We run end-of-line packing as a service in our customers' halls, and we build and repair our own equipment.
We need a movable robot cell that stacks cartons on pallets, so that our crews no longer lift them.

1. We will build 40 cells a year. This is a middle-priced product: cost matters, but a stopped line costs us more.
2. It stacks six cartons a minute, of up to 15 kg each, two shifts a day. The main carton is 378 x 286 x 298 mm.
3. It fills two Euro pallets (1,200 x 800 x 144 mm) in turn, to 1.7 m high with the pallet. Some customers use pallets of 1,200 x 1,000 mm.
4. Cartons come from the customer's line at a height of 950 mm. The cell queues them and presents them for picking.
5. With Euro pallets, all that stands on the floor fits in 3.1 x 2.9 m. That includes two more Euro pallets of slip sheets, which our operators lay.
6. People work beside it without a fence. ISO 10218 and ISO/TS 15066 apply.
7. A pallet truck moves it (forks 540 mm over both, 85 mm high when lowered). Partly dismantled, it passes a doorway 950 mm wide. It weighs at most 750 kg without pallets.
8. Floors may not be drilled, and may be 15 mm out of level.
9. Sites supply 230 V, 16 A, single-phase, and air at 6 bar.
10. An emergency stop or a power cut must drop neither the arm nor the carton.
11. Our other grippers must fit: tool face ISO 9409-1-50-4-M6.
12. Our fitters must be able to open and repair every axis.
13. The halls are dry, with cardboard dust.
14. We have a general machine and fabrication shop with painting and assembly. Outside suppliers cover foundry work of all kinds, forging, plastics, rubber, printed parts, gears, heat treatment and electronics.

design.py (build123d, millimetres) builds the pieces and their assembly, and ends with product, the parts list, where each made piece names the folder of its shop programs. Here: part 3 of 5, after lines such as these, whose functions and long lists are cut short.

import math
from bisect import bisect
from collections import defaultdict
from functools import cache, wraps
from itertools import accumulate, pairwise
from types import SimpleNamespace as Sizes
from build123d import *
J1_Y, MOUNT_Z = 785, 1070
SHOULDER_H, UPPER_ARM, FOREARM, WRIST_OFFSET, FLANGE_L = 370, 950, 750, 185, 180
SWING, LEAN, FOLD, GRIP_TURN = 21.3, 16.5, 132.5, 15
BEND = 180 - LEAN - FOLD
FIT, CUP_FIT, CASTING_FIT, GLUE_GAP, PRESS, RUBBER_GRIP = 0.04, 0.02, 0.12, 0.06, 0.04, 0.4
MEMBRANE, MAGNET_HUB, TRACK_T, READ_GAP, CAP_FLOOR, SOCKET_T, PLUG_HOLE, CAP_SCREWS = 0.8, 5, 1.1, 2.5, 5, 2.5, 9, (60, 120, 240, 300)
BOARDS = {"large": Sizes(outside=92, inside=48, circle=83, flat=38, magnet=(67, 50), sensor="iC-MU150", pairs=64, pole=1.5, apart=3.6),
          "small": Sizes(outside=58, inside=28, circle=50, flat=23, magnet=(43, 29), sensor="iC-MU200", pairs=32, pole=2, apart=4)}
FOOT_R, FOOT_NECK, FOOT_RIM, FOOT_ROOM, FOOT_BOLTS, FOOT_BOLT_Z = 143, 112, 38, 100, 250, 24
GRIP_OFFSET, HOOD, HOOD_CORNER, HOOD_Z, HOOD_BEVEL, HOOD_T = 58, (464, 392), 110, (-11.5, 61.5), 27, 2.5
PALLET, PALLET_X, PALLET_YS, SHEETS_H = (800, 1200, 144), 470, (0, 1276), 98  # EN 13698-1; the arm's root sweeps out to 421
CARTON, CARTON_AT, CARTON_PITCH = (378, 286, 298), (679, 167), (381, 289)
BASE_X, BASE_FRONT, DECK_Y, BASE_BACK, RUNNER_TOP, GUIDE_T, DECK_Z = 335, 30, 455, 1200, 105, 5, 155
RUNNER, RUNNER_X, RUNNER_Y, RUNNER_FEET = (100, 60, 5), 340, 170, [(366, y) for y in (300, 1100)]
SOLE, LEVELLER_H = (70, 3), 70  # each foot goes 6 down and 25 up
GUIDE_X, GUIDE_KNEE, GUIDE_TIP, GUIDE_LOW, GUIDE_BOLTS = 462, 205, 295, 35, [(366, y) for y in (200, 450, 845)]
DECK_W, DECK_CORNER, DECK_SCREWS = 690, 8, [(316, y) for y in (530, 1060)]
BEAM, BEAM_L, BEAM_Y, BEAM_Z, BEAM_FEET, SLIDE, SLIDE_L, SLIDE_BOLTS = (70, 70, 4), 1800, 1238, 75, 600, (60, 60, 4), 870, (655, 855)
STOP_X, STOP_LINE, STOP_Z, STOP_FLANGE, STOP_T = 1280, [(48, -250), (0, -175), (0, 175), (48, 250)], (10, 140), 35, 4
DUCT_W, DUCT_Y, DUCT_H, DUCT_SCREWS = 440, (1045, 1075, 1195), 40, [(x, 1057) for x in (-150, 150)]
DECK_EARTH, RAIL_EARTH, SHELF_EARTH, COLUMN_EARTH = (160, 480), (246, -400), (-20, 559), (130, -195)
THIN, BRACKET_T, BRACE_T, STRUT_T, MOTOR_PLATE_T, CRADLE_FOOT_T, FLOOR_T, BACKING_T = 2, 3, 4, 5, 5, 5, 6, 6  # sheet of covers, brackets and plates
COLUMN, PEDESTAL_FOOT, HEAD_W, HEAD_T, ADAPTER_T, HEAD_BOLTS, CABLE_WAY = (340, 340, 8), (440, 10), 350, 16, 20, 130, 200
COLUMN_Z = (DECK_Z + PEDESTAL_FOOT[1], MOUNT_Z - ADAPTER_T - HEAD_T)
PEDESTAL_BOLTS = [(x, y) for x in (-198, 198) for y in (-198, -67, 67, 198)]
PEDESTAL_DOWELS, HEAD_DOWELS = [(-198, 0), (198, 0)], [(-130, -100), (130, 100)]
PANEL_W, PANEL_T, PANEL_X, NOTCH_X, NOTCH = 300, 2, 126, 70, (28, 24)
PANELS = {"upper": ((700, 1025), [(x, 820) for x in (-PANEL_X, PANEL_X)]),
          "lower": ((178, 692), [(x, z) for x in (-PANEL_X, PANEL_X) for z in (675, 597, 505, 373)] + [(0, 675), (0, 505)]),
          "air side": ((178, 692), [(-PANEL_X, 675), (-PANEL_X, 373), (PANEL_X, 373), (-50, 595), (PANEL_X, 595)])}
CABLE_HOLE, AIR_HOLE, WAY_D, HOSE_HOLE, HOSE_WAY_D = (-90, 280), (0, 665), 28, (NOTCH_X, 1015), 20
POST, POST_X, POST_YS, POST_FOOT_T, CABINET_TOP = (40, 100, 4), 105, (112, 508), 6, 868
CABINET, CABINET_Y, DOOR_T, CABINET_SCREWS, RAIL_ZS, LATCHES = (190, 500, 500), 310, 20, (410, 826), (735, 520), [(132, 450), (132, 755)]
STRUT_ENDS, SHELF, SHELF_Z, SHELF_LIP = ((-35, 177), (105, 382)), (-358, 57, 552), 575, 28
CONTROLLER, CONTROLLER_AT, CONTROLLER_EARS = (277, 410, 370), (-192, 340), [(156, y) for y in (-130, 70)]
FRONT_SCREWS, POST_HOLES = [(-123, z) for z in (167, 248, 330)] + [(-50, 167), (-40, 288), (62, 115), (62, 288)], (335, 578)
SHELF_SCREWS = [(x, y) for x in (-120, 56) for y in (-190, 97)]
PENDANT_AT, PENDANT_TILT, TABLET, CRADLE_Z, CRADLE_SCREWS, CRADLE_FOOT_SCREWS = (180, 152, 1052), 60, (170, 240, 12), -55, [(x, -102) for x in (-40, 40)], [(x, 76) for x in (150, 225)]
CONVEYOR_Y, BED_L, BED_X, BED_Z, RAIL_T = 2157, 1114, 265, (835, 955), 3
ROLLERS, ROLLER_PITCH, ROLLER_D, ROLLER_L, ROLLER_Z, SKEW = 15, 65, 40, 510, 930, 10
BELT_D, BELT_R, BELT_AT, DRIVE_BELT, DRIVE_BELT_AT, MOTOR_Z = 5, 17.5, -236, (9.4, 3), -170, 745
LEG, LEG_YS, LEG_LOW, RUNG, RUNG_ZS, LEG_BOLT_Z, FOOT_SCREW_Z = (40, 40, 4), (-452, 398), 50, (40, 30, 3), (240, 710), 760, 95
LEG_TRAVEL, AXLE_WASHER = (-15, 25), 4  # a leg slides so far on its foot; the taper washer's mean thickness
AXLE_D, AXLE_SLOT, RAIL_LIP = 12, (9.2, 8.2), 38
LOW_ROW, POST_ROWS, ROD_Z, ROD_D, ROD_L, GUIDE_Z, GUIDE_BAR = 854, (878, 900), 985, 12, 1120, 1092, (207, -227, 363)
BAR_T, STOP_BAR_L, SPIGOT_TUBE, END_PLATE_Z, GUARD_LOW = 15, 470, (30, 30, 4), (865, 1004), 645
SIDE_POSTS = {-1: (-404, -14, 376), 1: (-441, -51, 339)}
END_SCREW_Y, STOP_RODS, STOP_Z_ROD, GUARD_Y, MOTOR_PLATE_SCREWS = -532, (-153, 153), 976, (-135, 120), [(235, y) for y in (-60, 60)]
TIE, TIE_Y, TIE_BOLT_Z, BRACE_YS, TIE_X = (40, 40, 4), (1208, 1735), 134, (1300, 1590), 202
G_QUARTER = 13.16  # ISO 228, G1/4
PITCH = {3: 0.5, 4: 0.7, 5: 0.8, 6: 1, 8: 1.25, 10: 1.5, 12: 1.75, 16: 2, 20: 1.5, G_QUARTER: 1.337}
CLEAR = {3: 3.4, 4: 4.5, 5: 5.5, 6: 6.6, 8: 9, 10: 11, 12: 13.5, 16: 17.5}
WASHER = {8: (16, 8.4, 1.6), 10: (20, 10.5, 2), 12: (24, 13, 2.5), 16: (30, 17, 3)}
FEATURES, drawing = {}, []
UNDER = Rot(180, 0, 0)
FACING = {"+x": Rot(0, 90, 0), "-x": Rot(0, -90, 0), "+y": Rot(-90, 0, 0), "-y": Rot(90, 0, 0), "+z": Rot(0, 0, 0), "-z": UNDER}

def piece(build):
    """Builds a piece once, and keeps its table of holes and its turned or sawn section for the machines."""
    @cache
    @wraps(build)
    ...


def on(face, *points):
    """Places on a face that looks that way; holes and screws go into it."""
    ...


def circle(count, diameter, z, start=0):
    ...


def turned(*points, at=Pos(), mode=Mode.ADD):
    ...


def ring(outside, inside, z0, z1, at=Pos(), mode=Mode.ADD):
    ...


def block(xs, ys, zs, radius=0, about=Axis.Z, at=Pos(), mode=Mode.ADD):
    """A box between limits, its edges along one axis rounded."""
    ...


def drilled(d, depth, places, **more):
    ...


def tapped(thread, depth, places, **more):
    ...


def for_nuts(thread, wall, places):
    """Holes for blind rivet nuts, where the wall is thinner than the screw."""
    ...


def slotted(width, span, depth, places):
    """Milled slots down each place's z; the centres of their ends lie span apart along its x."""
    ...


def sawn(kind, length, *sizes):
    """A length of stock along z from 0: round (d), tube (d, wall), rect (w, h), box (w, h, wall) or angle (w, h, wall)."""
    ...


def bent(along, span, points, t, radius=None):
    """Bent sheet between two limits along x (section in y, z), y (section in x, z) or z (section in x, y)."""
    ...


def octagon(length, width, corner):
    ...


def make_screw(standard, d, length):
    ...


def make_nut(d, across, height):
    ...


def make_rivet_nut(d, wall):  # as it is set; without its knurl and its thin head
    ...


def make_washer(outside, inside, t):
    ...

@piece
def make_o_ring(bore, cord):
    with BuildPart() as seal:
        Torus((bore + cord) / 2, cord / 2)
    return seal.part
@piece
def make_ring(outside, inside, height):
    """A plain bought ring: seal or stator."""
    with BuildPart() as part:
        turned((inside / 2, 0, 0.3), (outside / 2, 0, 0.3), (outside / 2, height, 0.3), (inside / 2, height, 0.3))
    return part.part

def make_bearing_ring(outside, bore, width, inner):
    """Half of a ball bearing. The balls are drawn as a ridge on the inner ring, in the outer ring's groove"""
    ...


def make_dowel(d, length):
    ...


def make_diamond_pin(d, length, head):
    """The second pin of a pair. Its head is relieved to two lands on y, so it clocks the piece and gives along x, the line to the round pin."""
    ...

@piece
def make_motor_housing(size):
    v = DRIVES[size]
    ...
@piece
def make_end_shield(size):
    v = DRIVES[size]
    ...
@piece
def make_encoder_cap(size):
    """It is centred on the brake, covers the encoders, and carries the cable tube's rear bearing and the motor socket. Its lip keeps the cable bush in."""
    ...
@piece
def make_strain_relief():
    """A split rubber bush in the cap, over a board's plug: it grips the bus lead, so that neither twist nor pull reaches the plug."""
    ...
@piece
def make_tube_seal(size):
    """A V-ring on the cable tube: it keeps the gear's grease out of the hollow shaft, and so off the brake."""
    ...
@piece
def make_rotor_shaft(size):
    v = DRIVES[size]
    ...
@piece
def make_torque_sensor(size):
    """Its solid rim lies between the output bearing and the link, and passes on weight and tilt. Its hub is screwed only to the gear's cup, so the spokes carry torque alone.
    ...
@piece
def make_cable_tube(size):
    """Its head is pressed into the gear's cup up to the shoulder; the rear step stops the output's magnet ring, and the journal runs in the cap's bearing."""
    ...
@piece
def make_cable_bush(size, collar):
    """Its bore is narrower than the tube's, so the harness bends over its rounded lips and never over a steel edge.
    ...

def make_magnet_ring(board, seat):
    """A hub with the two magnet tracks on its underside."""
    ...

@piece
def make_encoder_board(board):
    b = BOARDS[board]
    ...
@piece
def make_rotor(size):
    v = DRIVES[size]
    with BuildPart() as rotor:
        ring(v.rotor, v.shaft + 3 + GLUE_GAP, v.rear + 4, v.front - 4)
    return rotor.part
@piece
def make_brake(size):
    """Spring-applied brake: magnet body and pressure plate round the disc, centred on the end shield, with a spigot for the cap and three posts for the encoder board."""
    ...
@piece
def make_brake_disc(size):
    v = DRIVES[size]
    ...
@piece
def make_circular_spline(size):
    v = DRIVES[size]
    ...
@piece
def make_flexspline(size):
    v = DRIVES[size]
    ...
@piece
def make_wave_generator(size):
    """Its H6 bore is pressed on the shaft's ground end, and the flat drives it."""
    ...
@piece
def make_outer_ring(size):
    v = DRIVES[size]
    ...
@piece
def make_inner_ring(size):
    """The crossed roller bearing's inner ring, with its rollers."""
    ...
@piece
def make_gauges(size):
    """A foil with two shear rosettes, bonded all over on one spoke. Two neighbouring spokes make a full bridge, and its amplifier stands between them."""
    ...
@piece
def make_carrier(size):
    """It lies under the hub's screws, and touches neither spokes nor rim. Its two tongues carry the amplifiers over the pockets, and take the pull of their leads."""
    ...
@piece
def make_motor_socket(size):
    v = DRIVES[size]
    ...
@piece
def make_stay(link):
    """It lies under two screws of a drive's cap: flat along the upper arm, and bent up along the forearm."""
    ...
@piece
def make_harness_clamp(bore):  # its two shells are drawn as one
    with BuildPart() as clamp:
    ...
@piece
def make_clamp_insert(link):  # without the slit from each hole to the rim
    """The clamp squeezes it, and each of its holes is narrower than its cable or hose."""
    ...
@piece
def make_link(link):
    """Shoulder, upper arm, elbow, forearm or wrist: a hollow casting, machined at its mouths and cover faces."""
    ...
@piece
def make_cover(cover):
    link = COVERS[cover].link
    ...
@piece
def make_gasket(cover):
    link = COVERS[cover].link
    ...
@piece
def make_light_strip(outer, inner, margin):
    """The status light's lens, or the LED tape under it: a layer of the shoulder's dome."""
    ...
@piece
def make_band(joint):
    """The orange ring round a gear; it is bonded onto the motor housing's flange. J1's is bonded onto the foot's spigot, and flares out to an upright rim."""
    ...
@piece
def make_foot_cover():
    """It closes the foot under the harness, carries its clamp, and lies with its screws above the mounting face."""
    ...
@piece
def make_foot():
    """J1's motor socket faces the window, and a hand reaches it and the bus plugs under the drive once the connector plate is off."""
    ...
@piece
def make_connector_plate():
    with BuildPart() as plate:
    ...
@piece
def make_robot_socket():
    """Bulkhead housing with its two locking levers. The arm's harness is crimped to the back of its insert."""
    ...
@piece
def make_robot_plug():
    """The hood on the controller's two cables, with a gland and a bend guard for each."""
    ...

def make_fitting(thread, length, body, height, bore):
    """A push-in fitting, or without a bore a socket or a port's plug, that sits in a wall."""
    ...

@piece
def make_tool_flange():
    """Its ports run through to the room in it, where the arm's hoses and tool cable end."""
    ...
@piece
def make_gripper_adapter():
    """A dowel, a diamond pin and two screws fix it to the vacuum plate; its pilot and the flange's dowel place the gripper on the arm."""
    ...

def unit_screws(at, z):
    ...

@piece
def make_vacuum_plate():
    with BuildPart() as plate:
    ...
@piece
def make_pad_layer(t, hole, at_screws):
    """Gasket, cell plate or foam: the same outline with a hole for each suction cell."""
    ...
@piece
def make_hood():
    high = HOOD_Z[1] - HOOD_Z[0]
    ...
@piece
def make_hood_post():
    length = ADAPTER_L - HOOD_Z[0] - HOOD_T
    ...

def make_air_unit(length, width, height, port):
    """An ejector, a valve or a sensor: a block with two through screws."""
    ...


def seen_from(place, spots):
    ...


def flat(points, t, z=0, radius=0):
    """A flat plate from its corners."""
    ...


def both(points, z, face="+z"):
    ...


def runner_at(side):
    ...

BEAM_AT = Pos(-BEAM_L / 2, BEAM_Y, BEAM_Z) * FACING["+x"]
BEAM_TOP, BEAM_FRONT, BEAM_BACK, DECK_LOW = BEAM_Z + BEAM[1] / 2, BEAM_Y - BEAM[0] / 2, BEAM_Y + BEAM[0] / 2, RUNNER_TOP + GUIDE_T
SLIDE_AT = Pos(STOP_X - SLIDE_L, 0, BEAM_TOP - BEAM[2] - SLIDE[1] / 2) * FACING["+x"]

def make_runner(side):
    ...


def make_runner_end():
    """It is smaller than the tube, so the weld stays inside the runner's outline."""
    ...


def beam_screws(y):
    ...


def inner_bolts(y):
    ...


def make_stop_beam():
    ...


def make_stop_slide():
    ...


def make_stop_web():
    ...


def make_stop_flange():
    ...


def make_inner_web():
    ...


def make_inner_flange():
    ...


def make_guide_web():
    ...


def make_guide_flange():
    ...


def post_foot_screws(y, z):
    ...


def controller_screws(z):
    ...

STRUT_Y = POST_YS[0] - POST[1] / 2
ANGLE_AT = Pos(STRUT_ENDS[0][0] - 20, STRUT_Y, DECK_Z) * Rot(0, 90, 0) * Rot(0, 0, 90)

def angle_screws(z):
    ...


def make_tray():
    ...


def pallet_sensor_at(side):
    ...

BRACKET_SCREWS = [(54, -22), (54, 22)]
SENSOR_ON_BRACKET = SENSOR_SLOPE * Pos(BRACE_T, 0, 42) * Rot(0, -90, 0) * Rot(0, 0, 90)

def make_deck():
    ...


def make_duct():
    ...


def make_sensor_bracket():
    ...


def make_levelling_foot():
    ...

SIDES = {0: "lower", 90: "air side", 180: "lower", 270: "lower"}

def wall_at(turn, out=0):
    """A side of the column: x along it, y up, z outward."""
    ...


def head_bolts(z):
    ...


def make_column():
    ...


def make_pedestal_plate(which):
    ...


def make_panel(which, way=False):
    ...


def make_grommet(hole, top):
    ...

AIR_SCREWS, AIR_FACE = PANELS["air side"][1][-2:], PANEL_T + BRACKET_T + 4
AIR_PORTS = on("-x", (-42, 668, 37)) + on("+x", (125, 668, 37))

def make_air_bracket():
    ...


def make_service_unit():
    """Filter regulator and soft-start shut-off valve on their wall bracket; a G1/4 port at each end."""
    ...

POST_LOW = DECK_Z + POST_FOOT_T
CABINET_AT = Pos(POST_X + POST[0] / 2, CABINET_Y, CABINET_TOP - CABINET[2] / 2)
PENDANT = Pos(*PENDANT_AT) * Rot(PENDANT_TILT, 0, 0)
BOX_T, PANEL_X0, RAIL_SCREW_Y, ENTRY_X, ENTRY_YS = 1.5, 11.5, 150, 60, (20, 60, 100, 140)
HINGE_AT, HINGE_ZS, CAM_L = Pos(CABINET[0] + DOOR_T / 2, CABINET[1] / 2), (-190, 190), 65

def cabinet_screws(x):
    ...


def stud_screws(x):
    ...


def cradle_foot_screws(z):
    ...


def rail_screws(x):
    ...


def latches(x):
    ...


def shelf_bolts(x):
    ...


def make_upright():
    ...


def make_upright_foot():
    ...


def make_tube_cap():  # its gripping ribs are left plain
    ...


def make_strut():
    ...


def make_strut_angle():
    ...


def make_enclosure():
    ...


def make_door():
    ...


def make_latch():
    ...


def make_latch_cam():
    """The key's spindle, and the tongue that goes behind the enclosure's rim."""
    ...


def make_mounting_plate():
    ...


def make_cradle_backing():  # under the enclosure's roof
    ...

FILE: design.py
@piece
def make_hat_rail():  # EN 60715, 35 x 7.5
    with BuildPart() as rail:
        block((0, 7.5), (-RAIL_SCREW_Y - 10, RAIL_SCREW_Y + 10), (-13.5, 13.5))
        block((6.5, 7.5), (-RAIL_SCREW_Y - 10, RAIL_SCREW_Y + 10), (-17.5, 17.5))
        block((1, 7.5), (-RAIL_SCREW_Y - 10, RAIL_SCREW_Y + 10), (-12.5, 12.5), mode=Mode.SUBTRACT)
        drilled(CLEAR[4], 1, on("+x", (1, -RAIL_SCREW_Y, 0), (1, RAIL_SCREW_Y, 0)))
    return rail.part


@piece
def make_rail_device(wide, high, deep):
    with BuildPart() as device:
        block((3, deep * 0.7), (-wide / 2, wide / 2), (-high / 2, high / 2))
        block((deep * 0.7, deep), (-wide / 2, wide / 2), (-high / 3, high / 3))
        block((3, 7.5), (-wide / 2, wide / 2), (-17.5, 17.5), mode=Mode.SUBTRACT)
    return device.part


@piece
def make_controller():
    """z = 0 is the deck. Grilles, fan, isolator and lock on its left side; pendant switch, sockets and plugs in front."""
    x, y, low, top = CONTROLLER[0] / 2, CONTROLLER[1] / 2, 10, 10 + CONTROLLER[2]
    with BuildPart() as box:
        block((-x, x), (-y, y), (low, top), 3)
        for side in (-1, 1):
            block((side * x - side * 30, side * x), (-y + 10, y - 10), (0, low))
        for ex, ey in CONTROLLER_EARS:
            block((x - 5, ex + 12), (ey - 15, ey + 15), (0, 3))
        for sx, sy in SHELF_SCREWS:
            ring(14, 0, top, SHELF_Z - THIN - DECK_Z, at=Pos(sx, sy))
        with BuildSketch(Plane.YZ.offset(-x)):
            with Locations((68, 300), (68, 65)):
                with GridLocations(14, 1, 15, 1):
                    Rectangle(8, 50)
        extrude(amount=3, mode=Mode.SUBTRACT)
        with BuildSketch(Plane.YZ.offset(x)):
            with Locations((-120, 210)):
                with GridLocations(22, 26, 5, 11):
                    Rectangle(16, 20)
        extrude(amount=-3, mode=Mode.SUBTRACT)
        block((-x - 6, -x), (18, 112), (135, 225), 8, Axis.X)
        ring(76, 26, 2, 6, at=Pos(-x, 65, 180) * FACING["-x"], mode=Mode.SUBTRACT)
        block((-x - 5, -x), (-172, -98), (247, 321), 6, Axis.X)
        ring(56, 0, 5, 16, at=Pos(-x, -135, 284) * FACING["-x"])
        block((-x - 30, -x - 16), (-161, -109), (277, 291), 3, Axis.X)
        ring(24, 0, 0, 6, at=Pos(-x, -164, 164) * FACING["-x"])
        for px, pz, d, h in ((-70, 303, 36, 26), (-65, 262, 24, 20), (30, 48, 62, 45)):
            ring(d, 0, 0, h, at=Pos(px, -y, pz) * FACING["-y"])
        for px, pz in FRONT_SCREWS:
            turned((0, 0), (4, 0), (4, 2.5, 1), (0, 2.5), at=Pos(px, -y, pz) * FACING["-y"])
        block((104, 130), (-y, 6 - y), (low, top), mode=Mode.SUBTRACT)
        block((-84, 44), (-y - 36, -y + 20), (344, 352), 14)  # carrying handle
        block((-76, 36), (-y - 28, -y), (344, 352), 6, mode=Mode.SUBTRACT)
        block((-82, -46), (-y - 12, -y), (185, 240), 3, Axis.Y)
        block((-132, -36), (-y - 40, -y), (25, 68), 5, Axis.Y)
        block((-14, 74), (-y - 22, -y), (14, 84), 8, Axis.Y)
        drilled(CLEAR[6], 3, on("+z", *[(ex, ey, 3) for ex, ey in CONTROLLER_EARS]))
        tapped(5, 14, on("+z", *[(sx, sy, SHELF_Z - THIN - DECK_Z) for sx, sy in SHELF_SCREWS]))
    return box.part


SHELF_STUD = Pos(SHELF_EARTH[0], SHELF[2], SHELF_EARTH[1]) * FACING["+y"]


@piece
def make_shelf():
    left, front, back = SHELF
    right, low = POST_X - POST[0] / 2, SHELF_Z - SHELF_LIP
    with BuildPart() as shelf:
        bent("x", (left + 6, right - 6), [(back, low), (back, SHELF_Z), (front, SHELF_Z), (front, low)], THIN)
        bent("y", (front + 6, back - 6), [(right - THIN, SHELF_Z + SHELF_LIP), (right - THIN, SHELF_Z), (left, SHELF_Z), (left, low)], THIN)
        drilled(CLEAR[5], THIN, on("+z", *[(CONTROLLER_AT[0] + x, CONTROLLER_AT[1] + y, SHELF_Z) for x, y in SHELF_SCREWS]))
        drilled(CLEAR[6], THIN, shelf_bolts(right - THIN) + [SHELF_STUD])
    return shelf.part


@piece
def make_cradle_foot():
    low, high = ((PENDANT * Pos(0, y, CRADLE_Z - THIN - CRADLE_FOOT_T)).position for y in (-150, -60))
    knee = low.Y - (low.Z - CABINET_TOP) / math.tan(math.radians(PENDANT_TILT))
    with BuildPart() as foot:
        bent("x", (108, 252), [(52, CABINET_TOP), (knee, CABINET_TOP), (high.Y, high.Z)], CRADLE_FOOT_T)
        drilled(CLEAR[6], CRADLE_FOOT_T, cradle_foot_screws(CABINET_TOP + CRADLE_FOOT_T))
        tapped(5, CRADLE_FOOT_T, [PENDANT * Pos(x, y, CRADLE_Z - THIN) for x, y in CRADLE_SCREWS])
    return foot.part


@piece
def make_cradle():
    x, y, back = TABLET[0] / 2 + 4, TABLET[1] / 2, CRADLE_Z - THIN
    with BuildPart() as cradle:
        bent("y", (4 - y, y - 10), [(-x, 4), (-x, back), (x, back), (x, 4)], THIN)
        bent("x", (6 - x, x - 6), [(-y - THIN, 10), (-y - THIN, back), (20 - y, back)], THIN)
        flat([(-45, y - 10), (45, y - 10), (22, y + 46), (-22, y + 46)], THIN, back)  # bears the push on the stop button
        with BuildSketch(Plane.YZ):
            Polygon((-70, 5), (-45, -32), (80, -32), (98, 5), align=None)
        extrude(amount=x, both=True, mode=Mode.SUBTRACT)
        block((-28, 28), (-y - THIN, -y), (-14, 10), mode=Mode.SUBTRACT)
        drilled(12, THIN, on("+x", (x, 97, -30)) + on("-x", (-x, 97, -30)))
        drilled(CLEAR[5], THIN, [Pos(sx, sy, CRADLE_Z) for sx, sy in CRADLE_SCREWS])
    return cradle.part


@piece
def make_pendant():
    x, y, t = TABLET[0] / 2, TABLET[1] / 2, TABLET[2]
    with BuildPart() as pendant:
        block((-x, x), (-y, y), (-t, 0), 12)
        block((8 - x, x - 8), (14 - y, y - 14), (-1, 0), mode=Mode.SUBTRACT)
        block((7 - x, x - 7), (-88, y - 5), (CRADLE_Z, -t), 16)
    return pendant.part


@piece
def make_box(length, width, height, radius=0):
    """A plain bought block on z = 0: screen, stop button's housing, slip sheet."""
    with BuildPart() as box:
        block((-length / 2, length / 2), (-width / 2, width / 2), (0, height), radius)
    return box.part


@piece
def make_stop_button():
    with BuildPart() as button:
        turned((0, 0), (10, 0), (10, 8), (16, 10), (16, 20, 3), (0, 22))
    return button.part


# ================================================================ conveyor
CONVEYOR = Pos(0, CONVEYOR_Y, 0)
LEG_X, BELT_STEP, BELT_SPAN = BED_X - LEG[0] / 2, ROLLER_PITCH * math.sin(math.radians(SKEW)), ROLLER_PITCH * math.cos(math.radians(SKEW))
MOTOR_AT = Pos(0, 0, MOTOR_Z) * Rot(0, 0, SKEW)
MOTOR_SCREWS = [MOTOR_AT * Pos(x, y, BED_Z[0] - MOTOR_Z) for x in (-135, -75) for y in (-40, 40)]

def roller_y(k):
    return (k - (ROLLERS - 1) / 2) * ROLLER_PITCH


def roller_at(k):
    """z along the roller, y toward the next one."""
    return Pos(0, roller_y(k), ROLLER_Z) * Rot(0, 0, SKEW) * FACING["+x"]


def outside(side, out, *spots):
    """Places (y, z) on the outer face of a rail, or that much further out."""
    return on("+x" if side > 0 else "-x", *[(side * (BED_X + out), y, z) for y, z in spots])


GUARD_SCREWS = [(GUARD_Y[0] + 25, LOW_ROW), (GUARD_Y[1] - 25, LOW_ROW)]


def flange_nuts(side):
    return on("+z", *[(side * x, y, BED_Z[0] + RAIL_T) for x, y in MOTOR_PLATE_SCREWS + [RAIL_EARTH] * (side > 0)])


@piece
def make_rail(side):
    """The left rail's lip covers the belts. The right rail has none, and its slots are open at the top: with its two bolts out, a roller is lifted at that end and drawn out of its belts."""
    low, high = BED_Z
    section = [(side * x, z) for x, z in [(BED_X - 50, low), (BED_X, low), (BED_X, high)] + [(BED_X - RAIL_LIP, high)] * (side < 0)]
    spots = [(y + dy, LOW_ROW) for y in LEG_YS for dy in (-38, 38)] + [(y, z) for y in (*SIDE_POSTS[side], END_SCREW_Y) for z in POST_ROWS] + GUARD_SCREWS * (side < 0)
    half, up = AXLE_SLOT[0] / 2, high - ROLLER_Z
    with BuildPart() as rail:
        bent("y", (-BED_L / 2, BED_L / 2), section[::side], RAIL_T)
        with BuildSketch(Plane.YZ.offset(side * BED_X)):
            with Locations(*[(roller_y(k) + side * (BED_X - RAIL_T / 2) * math.tan(math.radians(SKEW)), ROLLER_Z) for k in range(ROLLERS)]):
                SlotOverall(*AXLE_SLOT)
                if side > 0:
                    Polygon((half, 0), (half, up - 10), (half + 8, up), (-half - 8, up), (-half, up - 10), (-half, 0), align=None)
        extrude(amount=-side * RAIL_T, mode=Mode.SUBTRACT)
        for_nuts(6, RAIL_T, outside(side, 0, *spots))
        drilled(CLEAR[6], RAIL_T, flange_nuts(side))
    return rail.part


@piece
def make_roller():
    r, bore = ROLLER_D / 2, AXLE_D / 2 + 0.05
    with BuildPart() as roller:
        turned((bore, -ROLLER_L / 2), (r, -ROLLER_L / 2, 1), (r, ROLLER_L / 2, 1), (bore, ROLLER_L / 2))
        for z in (BELT_AT, BELT_AT - BELT_STEP):
            belt_groove(z)
        ribbed_seat()
    return roller.part


def belt_groove(z):
    floor = BELT_R - BELT_D / 2
    turned((floor, z - 1.2), (floor + 1.5, z - 2.8), (30, z - 2.8), (30, z + 2.8), (floor + 1.5, z + 2.8), (floor, z + 1.2), mode=Mode.SUBTRACT)


def ribbed_seat():  # the ribs of belt and seat are left plain
    ring(60, 2 * BELT_R - DRIVE_BELT[1], DRIVE_BELT_AT - DRIVE_BELT[0] / 2 - 0.5, DRIVE_BELT_AT + DRIVE_BELT[0] / 2 + 0.5, mode=Mode.SUBTRACT)


AXLE_SEAT = BED_X / math.cos(math.radians(SKEW)) + AXLE_WASHER


@piece
def make_axle():
    """It ends between the rails, in collars that are tapered to lie flat on them, and is tapped at both ends."""
    inside, end = BED_X - RAIL_T, round(AXLE_SEAT) - AXLE_WASHER
    with BuildPart() as axle:
        ring(AXLE_D, 0, -end, end)
        for side in (-1, 1):
            ring(AXLE_D + 4, 0, side * (ROLLER_L / 2 + 0.2), side * end)
        block((-20, 20), (-80, 80), (-inside, inside), at=Rot(SKEW, 0, 0), mode=Mode.INTERSECT)
        tapped(8, 20, [turn * Pos(0, 0, end) for turn in (Pos(), UNDER)], blind=True)
    return axle.part


@piece
def make_taper_washer():
    with BuildPart() as washer:
        ring(18, 8.4, -2 * AXLE_WASHER, 0)
        block((-20, 20), (-20, 20), (-10, 0), at=Pos(0, 0, -AXLE_WASHER) * Rot(SKEW, 0, 0), mode=Mode.SUBTRACT)
    return washer.part


@piece
def make_belt(span, ribbed=False):
    with BuildPart() as belt:
        with BuildLine() as loop:
            Line((BELT_R, 0), (BELT_R, span))
            ThreePointArc((BELT_R, span), (0, span + BELT_R), (-BELT_R, span))
            Line((-BELT_R, span), (-BELT_R, 0))
            ThreePointArc((-BELT_R, 0), (0, -BELT_R), (BELT_R, 0))
        with BuildSketch(Plane.XZ):
            with Locations((BELT_R, 0)):
                if ribbed:
                    Rectangle(*DRIVE_BELT[::-1])
                else:
                    Circle(BELT_D / 2)
        sweep(path=loop.wire())
    return belt.part


@piece
def make_gearmotor():
    """x along its shaft."""
    top = BED_Z[0] - MOTOR_PLATE_T - MOTOR_Z
    with BuildPart() as motor:
        block((-150, -60), (-55, 55), (-55, top), 8, Axis.X)
        ring(104, 0, -60, 130, at=FACING["+x"])
        for turn in range(0, 360, 20):  # cooling ribs
            block((-50, 130), (-1.5, 1.5), (50, 62), at=Rot(turn, 0, 0))
        block((130, 175), (-64, 64), (-64, 64), 40, Axis.X)  # fan cover
        block((30, 125), (-70, 30), (-100, -45), 8)  # terminal box
        ring(14.1, 0, -150, -120, at=FACING["+x"], mode=Mode.SUBTRACT)
        tapped(6, 14, [at * Pos(0, 0, -MOTOR_PLATE_T) for at in seen_from(MOTOR_AT, MOTOR_SCREWS)])
    return motor.part


@piece
def make_motor_pulley():
    with BuildPart() as pulley:
        ring(14, 0, DRIVE_BELT_AT, -120.2)
        ring(ROLLER_D, 0, DRIVE_BELT_AT - 10, DRIVE_BELT_AT + 10)
        ribbed_seat()
    return pulley.part


PLATE_LOW, PLATE_TOP, GUARD_FOOT = BED_Z[0] - MOTOR_PLATE_T - MOTOR_Z, BED_Z[0] - MOTOR_Z, 6


def finger_guard_screws(z):
    return on("+z", *[(DRIVE_BELT_AT + 5, y, z) for y in (-50, 50)])


def pulley_guard_screws(z):
    return on("-z", *[(DRIVE_BELT_AT - 7, y, z) for y in (-50, 50)])


@piece
def make_finger_guard():
    """It stands on the motor plate round the drive belt, and fills the gaps beside the driven roller."""
    xs, axle = (DRIVE_BELT_AT - 13, DRIVE_BELT_AT + 13), ROLLER_Z - MOTOR_Z
    with BuildPart() as guard:
        block(xs, (-41, 41), (PLATE_TOP, axle + 14), 3)
        block(xs, (-58, 58), (PLATE_TOP, PLATE_TOP + GUARD_FOOT), 3)
        block((xs[0] + 3, xs[1] - 3), (-38, 38), (PLATE_TOP, axle + 11), mode=Mode.SUBTRACT)
        block((xs[0] - 1, xs[1] + 1), (-22, 22), (axle - 22, axle + 60), 21.9, Axis.X, mode=Mode.SUBTRACT)
        drilled(CLEAR[4], GUARD_FOOT, finger_guard_screws(PLATE_TOP + GUARD_FOOT))
    return guard.part


@piece
def make_pulley_guard():
    """It hangs under the motor plate, and closes against the gearbox."""
    xs = (DRIVE_BELT_AT - 16, DRIVE_BELT_AT + 19.5)
    with BuildPart() as guard:
        block(xs, (-35, 35), (-30, PLATE_LOW), 3, Axis.X)
        block(xs, (-58, 58), (PLATE_LOW - GUARD_FOOT, PLATE_LOW), 3)
        block((xs[0] + 3, xs[1]), (-32, 32), (-27, PLATE_LOW), mode=Mode.SUBTRACT)
        drilled(CLEAR[4], GUARD_FOOT, pulley_guard_screws(PLATE_LOW - GUARD_FOOT))
    return guard.part


@piece
def make_motor_plate():
    with BuildPart() as plate:
        block((-BED_X + 2, BED_X - 2), (-95, 95), (BED_Z[0] - MOTOR_PLATE_T, BED_Z[0]), 6)
        block((DRIVE_BELT_AT - 10, DRIVE_BELT_AT + 10), (-30, 30), (0, 100), 5, at=MOTOR_AT, mode=Mode.SUBTRACT)
        drilled(CLEAR[6], MOTOR_PLATE_T, MOTOR_SCREWS + both(MOTOR_PLATE_SCREWS, BED_Z[0]))
        tapped(4, MOTOR_PLATE_T, [MOTOR_AT * at for at in finger_guard_screws(PLATE_TOP) + pulley_guard_screws(PLATE_LOW)])
    return plate.part


@piece
def make_guard():
    (front, back), x = GUARD_Y, -BED_X - THIN
    with BuildPart() as guard:
        bent("z", (GUARD_LOW, BED_Z[0] - 10), [(x + 120, back), (x, back), (x, front), (x + 120, front)], THIN)
        block((x, x + THIN), (front + 7, back - 7), (BED_Z[0] - 10, LOW_ROW + 11))
        drilled(CLEAR[6], THIN, outside(-1, THIN, *GUARD_SCREWS))
    return guard.part


@piece
def make_leg():
    half, wall = LEG[0] / 2, LEG[2]
    with BuildPart() as leg:
        sawn("box", BED_Z[0] - LEG_LOW, *LEG)
        for_nuts(8, wall, on("+x", (half, 0, LEG_BOLT_Z - LEG_LOW)) + on("-x", (-half, 0, TIE_BOLT_Z - LEG_LOW)))
        slotted(CLEAR[8], LEG_TRAVEL[1] - LEG_TRAVEL[0], wall, on("+x", (half, 0, FOOT_SCREW_Z - sum(LEG_TRAVEL) / 2 - LEG_LOW)))
    return leg.part


@piece
def make_rung():
    with BuildPart() as rung:
        sawn("box", 2 * LEG_X - LEG[0], *RUNG)
        drilled(5, RUNG[2], on("+x", (RUNG[0] / 2, 0, 40)))  # vent
    return rung.part


@piece
def make_leg_spigot():
    with BuildPart() as spigot:
        sawn("box", FOOT_SCREW_Z + 15 - FLOOR_T, *SPIGOT_TUBE)
        for_nuts(8, SPIGOT_TUBE[2], on("+x", (SPIGOT_TUBE[0] / 2, 0, FOOT_SCREW_Z - FLOOR_T)))
    return spigot.part


@piece
def make_floor_plate():
    with BuildPart() as plate:
        block((-27, 27), (-75, 75), (0, FLOOR_T), 5)
        drilled(13, FLOOR_T, on("+z", (0, -52, FLOOR_T), (0, 52, FLOOR_T)))
    return plate.part


@piece
def make_leg_bracket():
    with BuildPart() as bracket:
        flat([(-55, LOW_ROW + 12), (-55, LOW_ROW - 25), (-20, LEG_BOLT_Z - 18), (20, LEG_BOLT_Z - 18), (55, LOW_ROW - 25), (55, LOW_ROW + 12)], BRACE_T, radius=4)
        drilled(CLEAR[6], BRACE_T, [Pos(x, LOW_ROW, BRACE_T) for x in (-38, 38)])
        drilled(CLEAR[8], BRACE_T, [Pos(0, LEG_BOLT_Z, BRACE_T), Pos(-20, LOW_ROW - 32, BRACE_T), Pos(20, LOW_ROW - 32, BRACE_T)])
    return bracket.part


SIDE_POST_LOW = LOW_ROW + 14


@piece
def make_side_post(tall):
    top, wide = (GUIDE_Z + 28 if tall else ROD_Z + 18) - SIDE_POST_LOW, 40 if tall else 25
    with BuildPart() as post:
        sawn("rect", top, 20, wide)
        drilled(CLEAR[6], 20, on("+x", *[(10, 0, z - SIDE_POST_LOW) for z in POST_ROWS]))
        drilled(ROD_D + 0.2, wide, on("+y", (0, wide / 2, ROD_Z - SIDE_POST_LOW)))
        if tall:
            drilled(CLEAR[10], 20, on("+x", (10, 0, GUIDE_Z - SIDE_POST_LOW)))
        else:
            tapped(6, 15, on("+z", (0, 0, top)))
    return post.part


@piece
def make_sensor_rod():
    with BuildPart() as rod:
        sawn("round", ROD_L, ROD_D)
    return rod.part


@piece
def make_side_guide():
    _, front, back = GUIDE_BAR
    with BuildPart() as bar:
        sawn("rect", back - front, BAR_T, 32)
        tapped(10, BAR_T, on("+x", *[(BAR_T / 2, 0, y - front) for y in SIDE_POSTS[1][1:]]))
    return bar.part


@piece
def make_stop_bar():
    with BuildPart() as bar:
        sawn("rect", STOP_BAR_L, BAR_T, 36)
        tapped(10, BAR_T, on("+x", *[(BAR_T / 2, 0, STOP_BAR_L / 2 + x) for x in STOP_RODS]))
    return bar.part


@piece
def make_rod_fitting(reflector):
    """A sensor, or a reflector on a stem, on a clamp for the rod, which runs along y."""
    # The clamp's slit and screw are left out
    with BuildPart() as fitting:
        block((-9, 9), (-11, 11), (-10, 12), 2, Axis.Y)
        if reflector:
            ring(8, 0, 12, 36)
            block((-18, 46), (-4, 4), (30, 110), 4, Axis.Y)
        else:
            block((-9, 9), (-24, 24), (8, 28), 3, Axis.X)
        ring(ROD_D, 0, -30, 30, at=FACING["+y"], mode=Mode.SUBTRACT)
    return fitting.part


END_Y = -BED_L / 2 - 8


@piece
def make_end_plate():
    x, (low, top) = BED_X + RAIL_T, END_PLATE_Z
    with BuildPart() as plate:
        bent("z", (low, top - 9), [(-x, END_SCREW_Y + 17), (-x, END_Y), (x, END_Y), (x, END_SCREW_Y + 17)], RAIL_T)
        bent("x", (9 - x, x - 9), [(END_Y + RAIL_T, top - 30), (END_Y + RAIL_T, top), (END_Y - 22, top)], RAIL_T)
        with BuildSketch(Plane.XZ.offset(-END_Y)):
            with Locations((-228, 880), (228, 880)):
                SlotOverall(24, 10)
            with Locations((-137, 880), (137, 880)):
                SlotOverall(16, 8)
            with Locations((-210, 898), (0, 898), (210, 898)):
                with GridLocations(24, 1, 4, 1):
                    SlotOverall(13, 7)
            with Locations((-98, 927), (98, 927)):
                with GridLocations(72, 22, 2, 2):
                    SlotOverall(15, 9)
        extrude(amount=-RAIL_T, mode=Mode.SUBTRACT)
        drilled(CLEAR[10], RAIL_T, on("-y", *[(rx, END_Y, STOP_Z_ROD) for rx in STOP_RODS]))
        drilled(CLEAR[6], RAIL_T, [at for side in (-1, 1) for at in outside(side, RAIL_T, *[(END_SCREW_Y, z) for z in POST_ROWS])])
    return plate.part


def tie_at(side):
    """The angle's corner runs along y, one leg flat toward the middle and one upright."""
    return Pos(side * (LEG_X - LEG[0] / 2), TIE_Y[0], BEAM_TOP) * FACING["+y"] * Rot(0, 0, 180 if side > 0 else 270)


def tie_bolt(side, x):
    return on("-x" if side > 0 else "+x", (side * x, CONVEYOR_Y + LEG_YS[0], TIE_BOLT_Z))


@piece
def make_tie(side):
    top = BEAM_TOP + TIE[2]
    with BuildPart() as tie:
        sawn("angle", TIE_Y[1] - TIE_Y[0], *TIE)
        drilled(CLEAR[8], TIE[2], seen_from(tie_at(side), on("+z", (side * TIE_X, BEAM_Y, top)) + tie_bolt(side, LEG_X - LEG[0] / 2 - TIE[2])))
        for_nuts(6, TIE[2], seen_from(tie_at(side), on("+z", *[(side * TIE_X, y, top) for y in BRACE_YS])))
    return tie.part


BRACE_END = Vector(TIE_X, (BRACE_YS[1] - BRACE_YS[0]) / 2)


@piece
def make_cross_brace():
    with BuildPart() as brace:
        with BuildSketch():
            SlotCenterToCenter(2 * BRACE_END.length, 24)
        extrude(amount=BRACE_T)
        drilled(CLEAR[6], BRACE_T, [Pos(k * BRACE_END.length, 0, BRACE_T) for k in (-1, 0, 1)])
    return brace.part


# ================================================================ what the cell works on
@piece
def make_pallet():
    wide, long, high = PALLET
    rows = [(0, 100), (wide / 2 - 72.5, wide / 2 + 72.5), (wide - 100, wide)]
    bars = [(0, 145), (long / 2 - 72.5, long / 2 + 72.5), (long - 145, long)]
    with BuildPart() as pallet:
        for xs in rows:
            block(xs, (0, long), (0, 22))
            for ys in bars:
                block(xs, ys, (22, 100))
        for ys in bars:
            block((0, wide), ys, (100, 122))
        for xs in ((0, 145), (186, 286), rows[1], (wide - 286, wide - 186), (wide - 145, wide)):
            block(xs, (0, long), (122, high))
        with BuildSketch():
            Polygon(*[(x + wide / 2, y + long / 2) for x, y in octagon(wide + 2, long + 2, 19)], align=None)
        extrude(amount=high, mode=Mode.INTERSECT)
    return pallet.part


@piece
def make_sheet_stack():
    with BuildPart() as stack:
        for k in range(7):
            flat(octagon(PALLET[0] - 4 - 3 * (k % 2), PALLET[1] - 12 - 3 * (k % 2), 25), SHEETS_H / 7, k * SHEETS_H / 7)
    return stack.part


@piece
def make_carton():
    with BuildPart() as carton:
        Box(*CARTON, align=(Align.CENTER, Align.CENTER, Align.MIN))
        fillet(carton.edges(), 3)
    return carton.part


# ================================================================ putting it together
pieces, shapes, places = {}, {}, defaultdict(list)
bodies, joins, joints, couples, drives, beside, waiting, steps = defaultdict(list, frame=[]), [], [], [], [], [], [], [[]]
STEEL, STAINLESS, ALLOY, CAST, TOUGH = "mild steel S235", "stainless steel 304", "aluminium 6061-T6", "aluminium A356", "alloy steel 42CrMo4"
DARK, LIGHT, WHITE, BLACK, ORANGE = "#45484c paint", "#9c9da0 paint", "#ececec paint", "#26282b paint", "#f26a12 paint"
UP, DOWN, LEFT, RIGHT, FRONT, BACK = (0, 0, 1), (0, 0, -1), (-1, 0, 0), (1, 0, 0), (0, -1, 0), (0, 1, 0)

ARM = Pos(0, J1_Y, MOUNT_Z)
FRAMES = {"foot": ARM, "shoulder": ARM * Rot(0, 0, -SWING) * Pos(0, 0, SHOULDER_H)}
FRAMES["upper arm"] = FRAMES["shoulder"] * Rot(-LEAN, 0, 0)
FRAMES["elbow"] = FRAMES["forearm"] = FRAMES["upper arm"] * Pos(0, 0, UPPER_ARM) * Rot(-FOLD, 0, 0)
FRAMES["wrist"] = FRAMES["forearm"] * Pos(WRIST_OFFSET, 0, FOREARM) * Rot(-BEND, 0, 0)
FRAMES["flange"] = FRAMES["wrist"] * Rot(0, 0, GRIP_TURN)
GRIPPER = FRAMES["flange"] * Pos(GRIP_OFFSET, 0, FLANGE_L)


def body_of(link):
    return "frame" if link == "foot" else link


def point(at, *p):
    return [round(c, 3) for c in (at * Pos(*(p or (0, 0, 0)))).position]


def way(at, *p):
    return [round(c, 6) for c in (at * Pos(*(p or UP))).position - at.position]


def made(name, part, material, finish):
    pieces[name], shapes[name] = {"folder": name.lower().replace(" ", "_"), "material": material, "finish": finish}, part
    return name


def tapped_holes(part):
    return [{"male": False, "d": h.d, "pitch": PITCH[h.d], "from": point(h.at), "to": point(h.at, 0, 0, -h.depth)} for h in FEATURES[id(part)].holes if h.kind == "tap"]


def bought(name, part, what, finish="steel", grams=None, male=None, **more):
    pieces[name], shapes[name] = {"bought": what, "finish": finish, **({"grams": grams} if grams else {}), **more}, part
    threads = tapped_holes(part) + ([{"male": True, "d": male[0], "pitch": PITCH[male[0]], "from": [0, 0, male[1]], "to": [0, 0, male[2]]}] if male else [])
    if threads:
        pieces[name]["threads"] = threads
    return name


def copy(name, at, body="frame"):
    places[name].append(at)
    bodies[body].append(f"{name}-{len(places[name])}")
    return bodies[body][-1]


def step(copies, towards, travel):
    steps[-1].append({"put": copies, "from": list(towards), "travel": round(travel)})


def put(name, at, towards=UP, travel=100, body="frame", **joined):
    """One copy, put in from that way; press=, glue=, weld= and so on name the copies that it is joined to."""
    new = copy(name, at, body)
    step([new], towards, travel)
    waiting.extend((d, wall, at * hole, new) for d, wall, hole in FEATURES[id(shapes[name])].nuts)
    joins.extend([new, other, how] for how, others in joined.items() for other in ([others] if isinstance(others, str) else others))
    return new


def rivet():
    """Sets the rivet nuts of the pieces that were put since the last call."""
    by_way = defaultdict(list)
    for d, wall, at, holder in waiting:
        name = bought(f"Rivet nut M{d} for {wall}", make_rivet_nut(d, wall), f"knurled blind rivet nut M{d}, thin head, for a wall of {wall} mm", "zinc steel", set=True)
        by_way[tuple(way(at))].append(copy(name, at))
        joins.append([bodies["frame"][-1], holder, "stake"])
    for towards, new in by_way.items():
        step(new, towards, 20)
    waiting.clear()


def weld_nut(at, towards, holder):
    put(bought("Weld nut M6", make_nut(6, 10, 5.2), "ISO4032 M6", DARK), at, towards, 60, weld=holder)


def earth_stud(at):
    put(bought("Earth stud", make_fitting(6, 9, 10, 14, 0), "earth stud M6 with toothed flange, cable lug and nut", "zinc steel", 10, male=(6, 0, -9)), at, way(at), 14)


def screws(standard, d, length, spots, body="frame", finish="zinc steel"):
    """All screws go in with medium thread-locker; those in the drives are of grade 12.9, the others 8.8."""
    name = bought(f"{ {'ISO4762': 'Cap screw', 'ISO7380': 'Button screw', 'ISO10642': 'Sunk screw', 'ISO4017': 'Bolt', 'ISO4026': 'Set screw', 'ROD': 'Threaded rod'}[standard]} M{d}x{length}" + " black" * (finish != "zinc steel"),
                  make_screw(standard, d, length), f"{standard} M{d}x{length}", finish)
    by_way = defaultdict(list)
    for at in spots:
        by_way[tuple(way(at))].append(copy(name, at, body))
    for towards, new in by_way.items():
        step(new, towards, length + 2)


def washers(d, spots, body="frame", travel=10):
    """Lays a washer on each place, and gives the places on top of them."""
    washer = bought(f"Washer M{d}", make_washer(*WASHER[d]), f"ISO7089 M{d}", "zinc steel")
    step([copy(washer, at, body) for at in spots], way(spots[0]), travel)
    return [at * Pos(0, 0, WASHER[d][2]) for at in spots]


def washed_bolts(d, length, spots):
    screws("ISO4017", d, length, washers(d, spots))


def dowel(d, length, at, tight_in, body):
    return put(bought(f"Dowel {d}x{length}", make_dowel(d, length), f"ISO2338 {d}x{length}"), at, way(at), length + 2, body, press=tight_in)


def diamond_pin(d, length, head, at, tight_in, body):
    """It is pressed in with its lands square to the line between the two pins."""
    what = f"diamond locating pin {d} x {length}, hardened, shank m6, head {d - FIT:g} x {head}"
    return put(bought(f"Diamond pin {d}x{length}", make_diamond_pin(d, length, head), what), at, way(at), length + 2, body, press=tight_in)


def pin_pair(points, z):
    """The places of two pins across the pedestal's axis, each with its x along the line between them."""
    return [Pos(x, J1_Y + y, z) * Rot(0, 0, math.degrees(math.atan2(y, x))) for x, y in points]


def aside():
    steps.append([])


def bring(name, towards, travel):
    """Puts in what was built aside."""
    built = steps.pop()
    steps[-1] += [{"group": name, "steps": built}, {"put": ["@" + name], "from": list(towards), "travel": round(travel)}]


FLIPS = {1: Pos(), -1: Rot(0, 180, 0)}


def build_base():
    beam = put(made("Stop beam", make_stop_beam(), STEEL, DARK), BEAM_AT)
    nut = bought("Weld nut M12", make_nut(12, 18, 10.8), "ISO4032 M12", DARK)
    for at in both([(BEAM_FEET, BEAM_Y)], BEAM_TOP - BEAM[1], "-z"):
        put(nut, at, DOWN, 20, weld=beam)
    rivet()
    for side, hand in ((-1, "left"), (1, "right")):
        aside()
        runner = put(made(f"Runner {hand}", make_runner(side), STEEL, DARK), runner_at(side))
        put(made("Runner end", make_runner_end(), STEEL, DARK), Pos(side * RUNNER_X, BEAM_FRONT, BEAM_Z) * FACING["+y"], BACK, 20, weld=runner)
        for x, y in RUNNER_FEET:
            put(nut, Pos(side * x, y, RUNNER_TOP - RUNNER[1]) * UNDER, DOWN, 20, weld=runner)
        rivet()
        bring(f"{hand} runner", FRONT, 50)
    screws("ISO4762", 10, 16, beam_screws(BEAM_FRONT + BEAM[2]))
    steps[-1][-1]["travel"] += BEAM[0]
    unit = f"levelling foot M12, {LEVELLER_H} high, pad {SOLE[0]}, with a bonded anti-slip sole"
    foot = bought("Levelling foot", make_levelling_foot(), unit, grams=200, male=(12, 17, LEVELLER_H))
    sole = bought("Foot sole", make_washer(SOLE[0], 20, SOLE[1]), unit, "black rubber", 15, material="rubber NBR")
    for at in both(RUNNER_FEET, RUNNER_TOP - RUNNER[1], "-z") + both([(BEAM_FEET, BEAM_Y)], BEAM_TOP - BEAM[1], "-z"):
        put(bought("Lock nut M12", make_nut(12, 18, 6), "ISO4035 M12", "zinc steel"), at * Pos(0, 0, 10.8), DOWN, 10)
        step([copy(name, Pos(at.position.X, at.position.Y)) for name in (foot, sole)], DOWN, 55)
    aside()
    flanges = []
    for side, flip in FLIPS.items():
        flanges.append(put(made("Guide flange", make_guide_flange(), STEEL, LIGHT), Pos(0, 0, RUNNER_TOP + GUIDE_T / 2) * flip))
        put(made("Guide web", make_guide_web(), STEEL, LIGHT), Pos(0, 0, (RUNNER_TOP + GUIDE_LOW) / 2) * flip, (side, 0, 0), 200, weld=flanges[-1])  # stitch-welded, 50 in 150
    put(made("Tray", make_tray(), STEEL, LIGHT), Pos(), weld=flanges)
    rivet()
    bring("tray and guides", UP, 120)
    screws("ISO4017", 8, 20, both(GUIDE_BOLTS, DECK_LOW))
    deck = put(made("Deck", make_deck(), STEEL, DARK), Pos())
    first, second = pin_pair(PEDESTAL_DOWELS, DECK_Z - 14)
    dowel(10, 24, first, deck, "frame")
    diamond_pin(10, 24, PEDESTAL_FOOT[1], second, deck, "frame")
    screws("ISO10642", 10, 70, both(DECK_SCREWS, DECK_Z), finish="blackened steel")
    earth_stud(Pos(*DECK_EARTH, DECK_Z))
    put(made("Cable duct", make_duct(), STEEL, DARK), Pos(0, 0, DECK_Z))
    screws("ISO7380", 6, 12, on("+z", *[(x, y, DECK_Z + THIN) for x, y in DUCT_SCREWS]), finish="blackened steel")

def build_stops():
    for side, flip in FLIPS.items():
        half = Pos(0, BEAM_Y, 0) * Rot(0, 0, 90 - 90 * side)
        aside()
        web = put(made("Stop web", make_stop_web(), STEEL, LIGHT), half * Pos(STOP_X, 0, sum(STOP_Z) / 2))
        for z, towards in ((STOP_Z[0], DOWN), (STOP_Z[1] - STOP_T, UP)):
            put(made("Stop flange", make_stop_flange(), STEEL, LIGHT), half * Pos(STOP_X, 0, z), towards, 5, weld=web)
        put(made("Stop slide", make_stop_slide(), STEEL, LIGHT), half * SLIDE_AT, (-side, 0, 0), weld=web)
        rivet()
        bring(f"pallet stop {side}", (side, 0, 0), 520)
        aside()
        web = put(made("Inner guide web", make_inner_web(), STEEL, LIGHT), Pos(0, BEAM_BACK, BEAM_Z) * flip)
        put(made("Inner guide flange", make_inner_flange(), STEEL, LIGHT), Pos(0, BEAM_BACK, BEAM_TOP + STOP_T / 2) * flip, weld=web)
        bring(f"inner guide {side}", BACK, 50)
        at = pallet_sensor_at(side)
        put(made("Sensor bracket", make_sensor_bracket(), STAINLESS, "stainless steel"), at)
        screws("ISO7380", 6, 12, [at * Pos(*p, BRACE_T) for p in BRACKET_SCREWS])
        put(bought("Pallet sensor", make_air_unit(56, 24, 16, 0), "photoelectric proximity sensor 24 V 0.5 W, range 300 mm", "black plastic", 40), at * SENSOR_ON_BRACKET, (side, 0, 0), 80)
        screws("ISO4762", 4, 20, [at * SENSOR_ON_BRACKET * p for p in unit_screws((0, 0), -16)])
    screws("ISO4017", 8, 20, both([(x, BEAM_Y) for x in SLIDE_BOLTS], BEAM_TOP) + inner_bolts(BEAM_BACK + STOP_T))


def build_pedestal():
    axis = Pos(0, J1_Y, 0)
    aside()
    column = put(made("Column", make_column(), STEEL, DARK), axis * Pos(0, 0, COLUMN_Z[0]))
    put(made("Column foot", make_pedestal_plate("foot"), STEEL, DARK), axis * Pos(0, 0, DECK_Z), DOWN, weld=column)
    head = put(made("Column head", make_pedestal_plate("head"), STEEL, DARK), axis * Pos(0, 0, COLUMN_Z[1]), weld=column)
    first, second = pin_pair(HEAD_DOWELS, COLUMN_Z[1] + 2)
    dowel(10, 30, first, head, "frame")
    diamond_pin(10, 30, 16, second, head, "frame")
    bring("pedestal", UP, 150)
    washed_bolts(12, 35, [axis * Pos(*p, COLUMN_Z[0]) for p in PEDESTAL_BOLTS])
    earth_stud(axis * Pos(*COLUMN_EARTH, COLUMN_Z[0]))
    put(bought("Small grommet", make_grommet(HOSE_WAY_D, 0), f"split cable grommet for a {HOSE_WAY_D} mm hole in a wall of 8", "black rubber", 3, material="rubber NBR"), axis * wall_at(0) * Pos(*HOSE_HOLE), FRONT, 20, press=column)
    for turn, lower in SIDES.items():
        wall, wired = axis * wall_at(turn), turn == 0
        put(made("Upper panel", make_panel("upper"), STEEL, DARK), wall, way(wall), 15)
        panel = put(made("Cable panel" if wired else f"{lower.capitalize()} panel", make_panel(lower, wired), STEEL, DARK), wall, way(wall), 10)
        if wired:
            put(bought("Grommet", make_grommet(WAY_D, PANEL_T), f"split cable grommet for a {WAY_D} mm hole in a wall of 10", "black rubber", 4, material="rubber NBR"), wall * Pos(*CABLE_HOLE), way(wall), 20, press=panel)
        spots = PANELS["upper"][1] + PANELS[lower][1]
        if lower == "air side":
            bracket, front = put(made("Air bracket", make_air_bracket(), STAINLESS, "stainless steel"), wall * Pos(0, 0, PANEL_T), RIGHT), wall * Pos(0, 0, PANEL_T + BRACKET_T)
            put(bought("Hose grommet", make_grommet(WAY_D, PANEL_T + BRACKET_T), f"split cable grommet for a {WAY_D} mm hole in a wall of 13", "black rubber", 5, material="rubber NBR"), wall * Pos(*AIR_HOLE), RIGHT, 20, press=bracket)
            put(bought("Air service unit", make_service_unit(), "air service unit G1/4: filter, regulator set to 5.5 bar, and shut-off valve 24 V 2 W that holds without power", "#2c2e31 plastic", 1100), front, RIGHT)
            for at in AIR_PORTS:
                put(bought("Air coupling", make_fitting(G_QUARTER, 9, 24, 26, 8), "self-closing quick coupling G1/4 with sealing ring", "nickel", 60, male=(G_QUARTER, 0, -9)), front * at, way(front * at), 20)
            screws("ISO7380", 8, 16, [front * Pos(*p) for p in spots[:2]])
            screws("ISO7380", 8, 20, [wall * Pos(*p, AIR_FACE) for p in AIR_SCREWS])
            spots = spots[2:-2]
        screws("ISO7380", 8, 12, [wall * Pos(*p, PANEL_T) for p in spots])
    plate = put(made("Adapter plate", make_pedestal_plate("adapter"), STEEL, DARK), axis * Pos(0, 0, MOUNT_Z - ADAPTER_T))
    washed_bolts(16, 40, [axis * at for at in head_bolts(MOUNT_Z)])
    first, second = circle(2, FOOT_BOLTS, -12)
    dowel(8, 20, ARM * first, plate, "frame")
    diamond_pin(8, 20, 8, ARM * second, plate, "frame")


def build_controls():
    for y in POST_YS:
        aside()
        post = put(made("Upright", make_upright(), STEEL, DARK), Pos(POST_X, y, POST_LOW))
        put(made("Upright foot", make_upright_foot(), STEEL, DARK), Pos(POST_X, y, DECK_Z), DOWN, weld=post)
        rivet()
        put(bought("Tube cap", make_tube_cap(), "ribbed tube plug 100 x 40", "#45484c plastic", 25, material="HDPE"), Pos(POST_X, y, CABINET_TOP - 2), press=post)
        bring(f"upright at {y}", UP, 100)
        screws("ISO4762", 8, 25 if y < DECK_Y else 16, post_foot_screws(y, POST_LOW), finish="blackened steel")
    put(made("Strut angle", make_strut_angle(), STEEL, DARK), ANGLE_AT)
    rivet()
    screws("ISO7380", 6, 20, angle_screws(DECK_Z + TIE[2]))
    (x0, z0), (x1, z1) = STRUT_ENDS
    put(made("Strut", make_strut(), STEEL, DARK), Pos(x0, STRUT_Y, z0) * FACING["-y"] * Rot(0, 0, math.degrees(math.atan2(z1 - z0, x1 - x0))), FRONT)
    screws("ISO4017", 8, 20, on("-y", *[(x, STRUT_Y - STRUT_T, z) for x, z in STRUT_ENDS]))
    at, unit = Pos(*CONTROLLER_AT, DECK_Z), "robot controller 230 V 2 kVA with six servo amplifiers, brake outputs, encoder supply 24 V 1 A, non-volatile position memory and two-channel safety board"
    put(bought("Controller", make_controller(), unit, DARK, 20000), at, UP, 750)
    screws("ISO4762", 6, 16, controller_screws(DECK_Z + 3), finish="blackened steel")
    aside()
    shelf = put(made("Shelf", make_shelf(), STEEL, DARK), Pos())
    weld_nut(SHELF_STUD * Pos(0, 0, -THIN) * UNDER, FRONT, shelf)
    earth_stud(SHELF_STUD)
    bring("shelf", UP, 350)
    screws("ISO7380", 5, 12, [at * Pos(*p, SHELF_Z - DECK_Z) for p in SHELF_SCREWS])
    screws("ISO7380", 6, 16, shelf_bolts(POST_X - POST[0] / 2 - THIN), finish="blackened steel")
    cabinet = "steel enclosure 500 x 500 x 210 with earth studs, lift-off hinged door, foamed-in seal and two quarter-turn latches"
    box = put(bought("Enclosure", make_enclosure(), cabinet, DARK, 9000), CABINET_AT, RIGHT, 200)
    screws("ISO4762", 6, 16, [CABINET_AT * at for at in cabinet_screws(BOX_T)], finish="blackened steel")
    inlet = bought("Mains inlet", make_fitting(20, 9, 28, 16, 0), "keyed mains inlet M20 x 1.5, two poles and earth, 230 V 16 A", "black plastic", 40, male=(20, 0, -9))
    gland = bought("Cable gland", make_fitting(20, 9, 28, 16, 17), "cable gland M20 x 1.5 with a sealing insert that grips several cables", "black plastic", 10, male=(20, 0, -9))
    nut = bought("Gland nut", make_nut(20, 24, 5), "lock nut M20 x 1.5 for a cable gland", "nickel", 7)
    pieces[nut]["threads"] = [{"male": False, "d": 20, "pitch": PITCH[20], "from": [0, 0, 0], "to": [0, 0, 5]}]
    for y in ENTRY_YS:
        entry = CABINET_AT * Pos(ENTRY_X, y, -CABINET[2] / 2)
        put(inlet if y == ENTRY_YS[0] else gland, entry * UNDER, DOWN, 20)
        put(nut, entry * Pos(0, 0, BOX_T), UP, 15)
    put(made("Cradle backing", make_cradle_backing(), STEEL, "zinc steel"), Pos())
    steps[-1][-1] = {"put": steps[-1][-1]["put"], "path": [[20, 0, -10], [0, 40, -30], [250, 0, 0]]}
    put(made("Cradle foot", make_cradle_foot(), STAINLESS, "stainless steel"), Pos())
    screws("ISO7380", 6, 16, cradle_foot_screws(CABINET_TOP + CRADLE_FOOT_T))
    aside()
    put(made("Mounting plate", make_mounting_plate(), "galvanised steel DX51D", "zinc steel"), CABINET_AT)
    rivet()
    rail_at = [Pos(CABINET_AT.position.X + PANEL_X0 + THIN, CABINET_Y, z) for z in RAIL_ZS]
    rails = [put(bought("Hat rail", make_hat_rail(), "top-hat rail EN 60715 35 x 7.5", "zinc steel", 120), at, RIGHT) for at in rail_at]
    screws("ISO7380", 4, 10, [CABINET_AT * at for at in rail_screws(PANEL_X0 + THIN + 1)])
    for name, what, sizes, rail, y, grams in DEVICES:
        put(bought(name, make_rail_device(*sizes), what + ", with rail clip", "light grey plastic", grams), rail_at[rail] * Pos(0, y, 0), RIGHT, 20, clamp=rails[rail])
    bring("switchgear", RIGHT, 200)
    screws("ISO4762", 6, 10, [CABINET_AT * at for at in stud_screws(PANEL_X0 + THIN)])
    # The door is off its hinges while the cabinet is wired. It goes back on standing open, with its latches in it
    put(bought("Door", make_door(), cabinet, DARK, 3500), CABINET_AT, RIGHT, body="door")
    unlatched = {}
    for k, at in enumerate(latches(CABINET[0] + DOOR_T), 1):
        put(bought("Latch", make_latch(), cabinet, "chrome", 60), CABINET_AT * at, RIGHT, 30, "door")
        cam = put(bought("Latch cam", make_latch_cam(), cabinet, "chrome", 50), CABINET_AT * at, LEFT, 32, f"latch {k}")
        joints.append({"name": f"latch {k}", "type": "hinge", "on": "door", "moves": f"latch {k}", "at": point(CABINET_AT * at), "axis": list(RIGHT), "range": [0, 90], "holds_by": [cam, box]})
        unlatched[f"latch {k}"] = 90
    joints.append({"name": "door", "type": "hinge", "on": "frame", "moves": "door", "at": point(CABINET_AT * HINGE_AT), "axis": list(UP), "range": [0, 120], "after": unlatched, "holds_by": [cam, box]})
    cradle = put(made("Cradle", make_cradle(), STAINLESS, "stainless steel"), PENDANT, way(PENDANT))
    screws("ISO7380", 5, 8, [PENDANT * Pos(*p, CRADLE_Z) for p in CRADLE_SCREWS])
    unit = "tablet teach pendant 24 V 15 W with emergency stop button and enabling switch"
    pendant = [copy(bought("Pendant", make_pendant(), unit, "#232427 plastic", 1100), PENDANT),
               copy(bought("Pendant screen", make_box(TABLET[0] - 16, TABLET[1] - 28, 1), unit, "#55585e plastic", 80), PENDANT * Pos(0, 0, -1)),
               copy(bought("Stop housing", make_box(48, 48, -CRADLE_Z - 2, 12), unit, "light grey plastic", 80), PENDANT * Pos(0, TABLET[1] / 2 + 24, CRADLE_Z)),
               copy(bought("Stop button", make_stop_button(), unit, "#c8202a plastic", 20), PENDANT * Pos(0, TABLET[1] / 2 + 28, -2))]
    step(pendant, way(PENDANT), 100)
    joins.append([pendant[0], cradle, "rests"])


# Name, what it is, sizes, rail, place on it, grams
DEVICES = [("Breaker", "residual-current circuit breaker and isolator, two poles, 230 V C16, 30 mA type F", (36, 90, 70), 0, -135, 220), ("Power supply", "short-circuit-proof power supply 230 V to 24 V 5 A 120 W", (50, 125, 120), 0, -80, 600),
           ("Logic controller", "logic controller 24 V 6 W, 14 inputs, 10 outputs, Ethernet switch", (130, 100, 78), 0, 30, 450), ("Safety relay", "two-channel safety relay 24 V 2 W", (23, 100, 118), 0, 125, 190),
           ("Inverter", "frequency inverter 230 V 0.25 kW with safe torque off", (70, 140, 135), 1, -110, 800), ("Terminals", "terminal strip 4 mm2, 24 ways with earth", (150, 56, 48), 1, 70, 300)]


def add_bearing(ball, bore, at, inner_body, outer_body, towards):
    name, outside, width = ball
    what = f"ball bearing {name} {bore} x {outside} x {width}"
    rings = [copy(bought(f"Bearing {name} {half}", make_bearing_ring(outside, bore, width, half == "inner"), what), at, body) for half, body in (("inner", inner_body), ("outer", outer_body))]
    step(rings, towards, 60)
    return rings


def add_magnet_ring(name, v, at, seat, bears_at, behind, body):
    """An encoder's ring slides up to its shoulder, and a set screw holds it, so that board and brake can be changed."""
    b = BOARDS[v.board]
    what = f"nonius encoder magnet ring {b.magnet[0]} x {seat} x {MAGNET_HUB + TRACK_T}, bonded NdFeB, {b.pairs} and {b.pairs - 1} pole pairs, pole width {b.pole}, on a hub for a set screw"
    put(bought(name, make_magnet_ring(v.board, seat), what, "black plastic", round(v.shaft / 2)), at, behind, 30, body)
    screws("ISO4026", 3, 5, [at * Pos(bears_at + 5, 0, MAGNET_HUB / 2) * FACING["+x"]], body, "blackened steel")
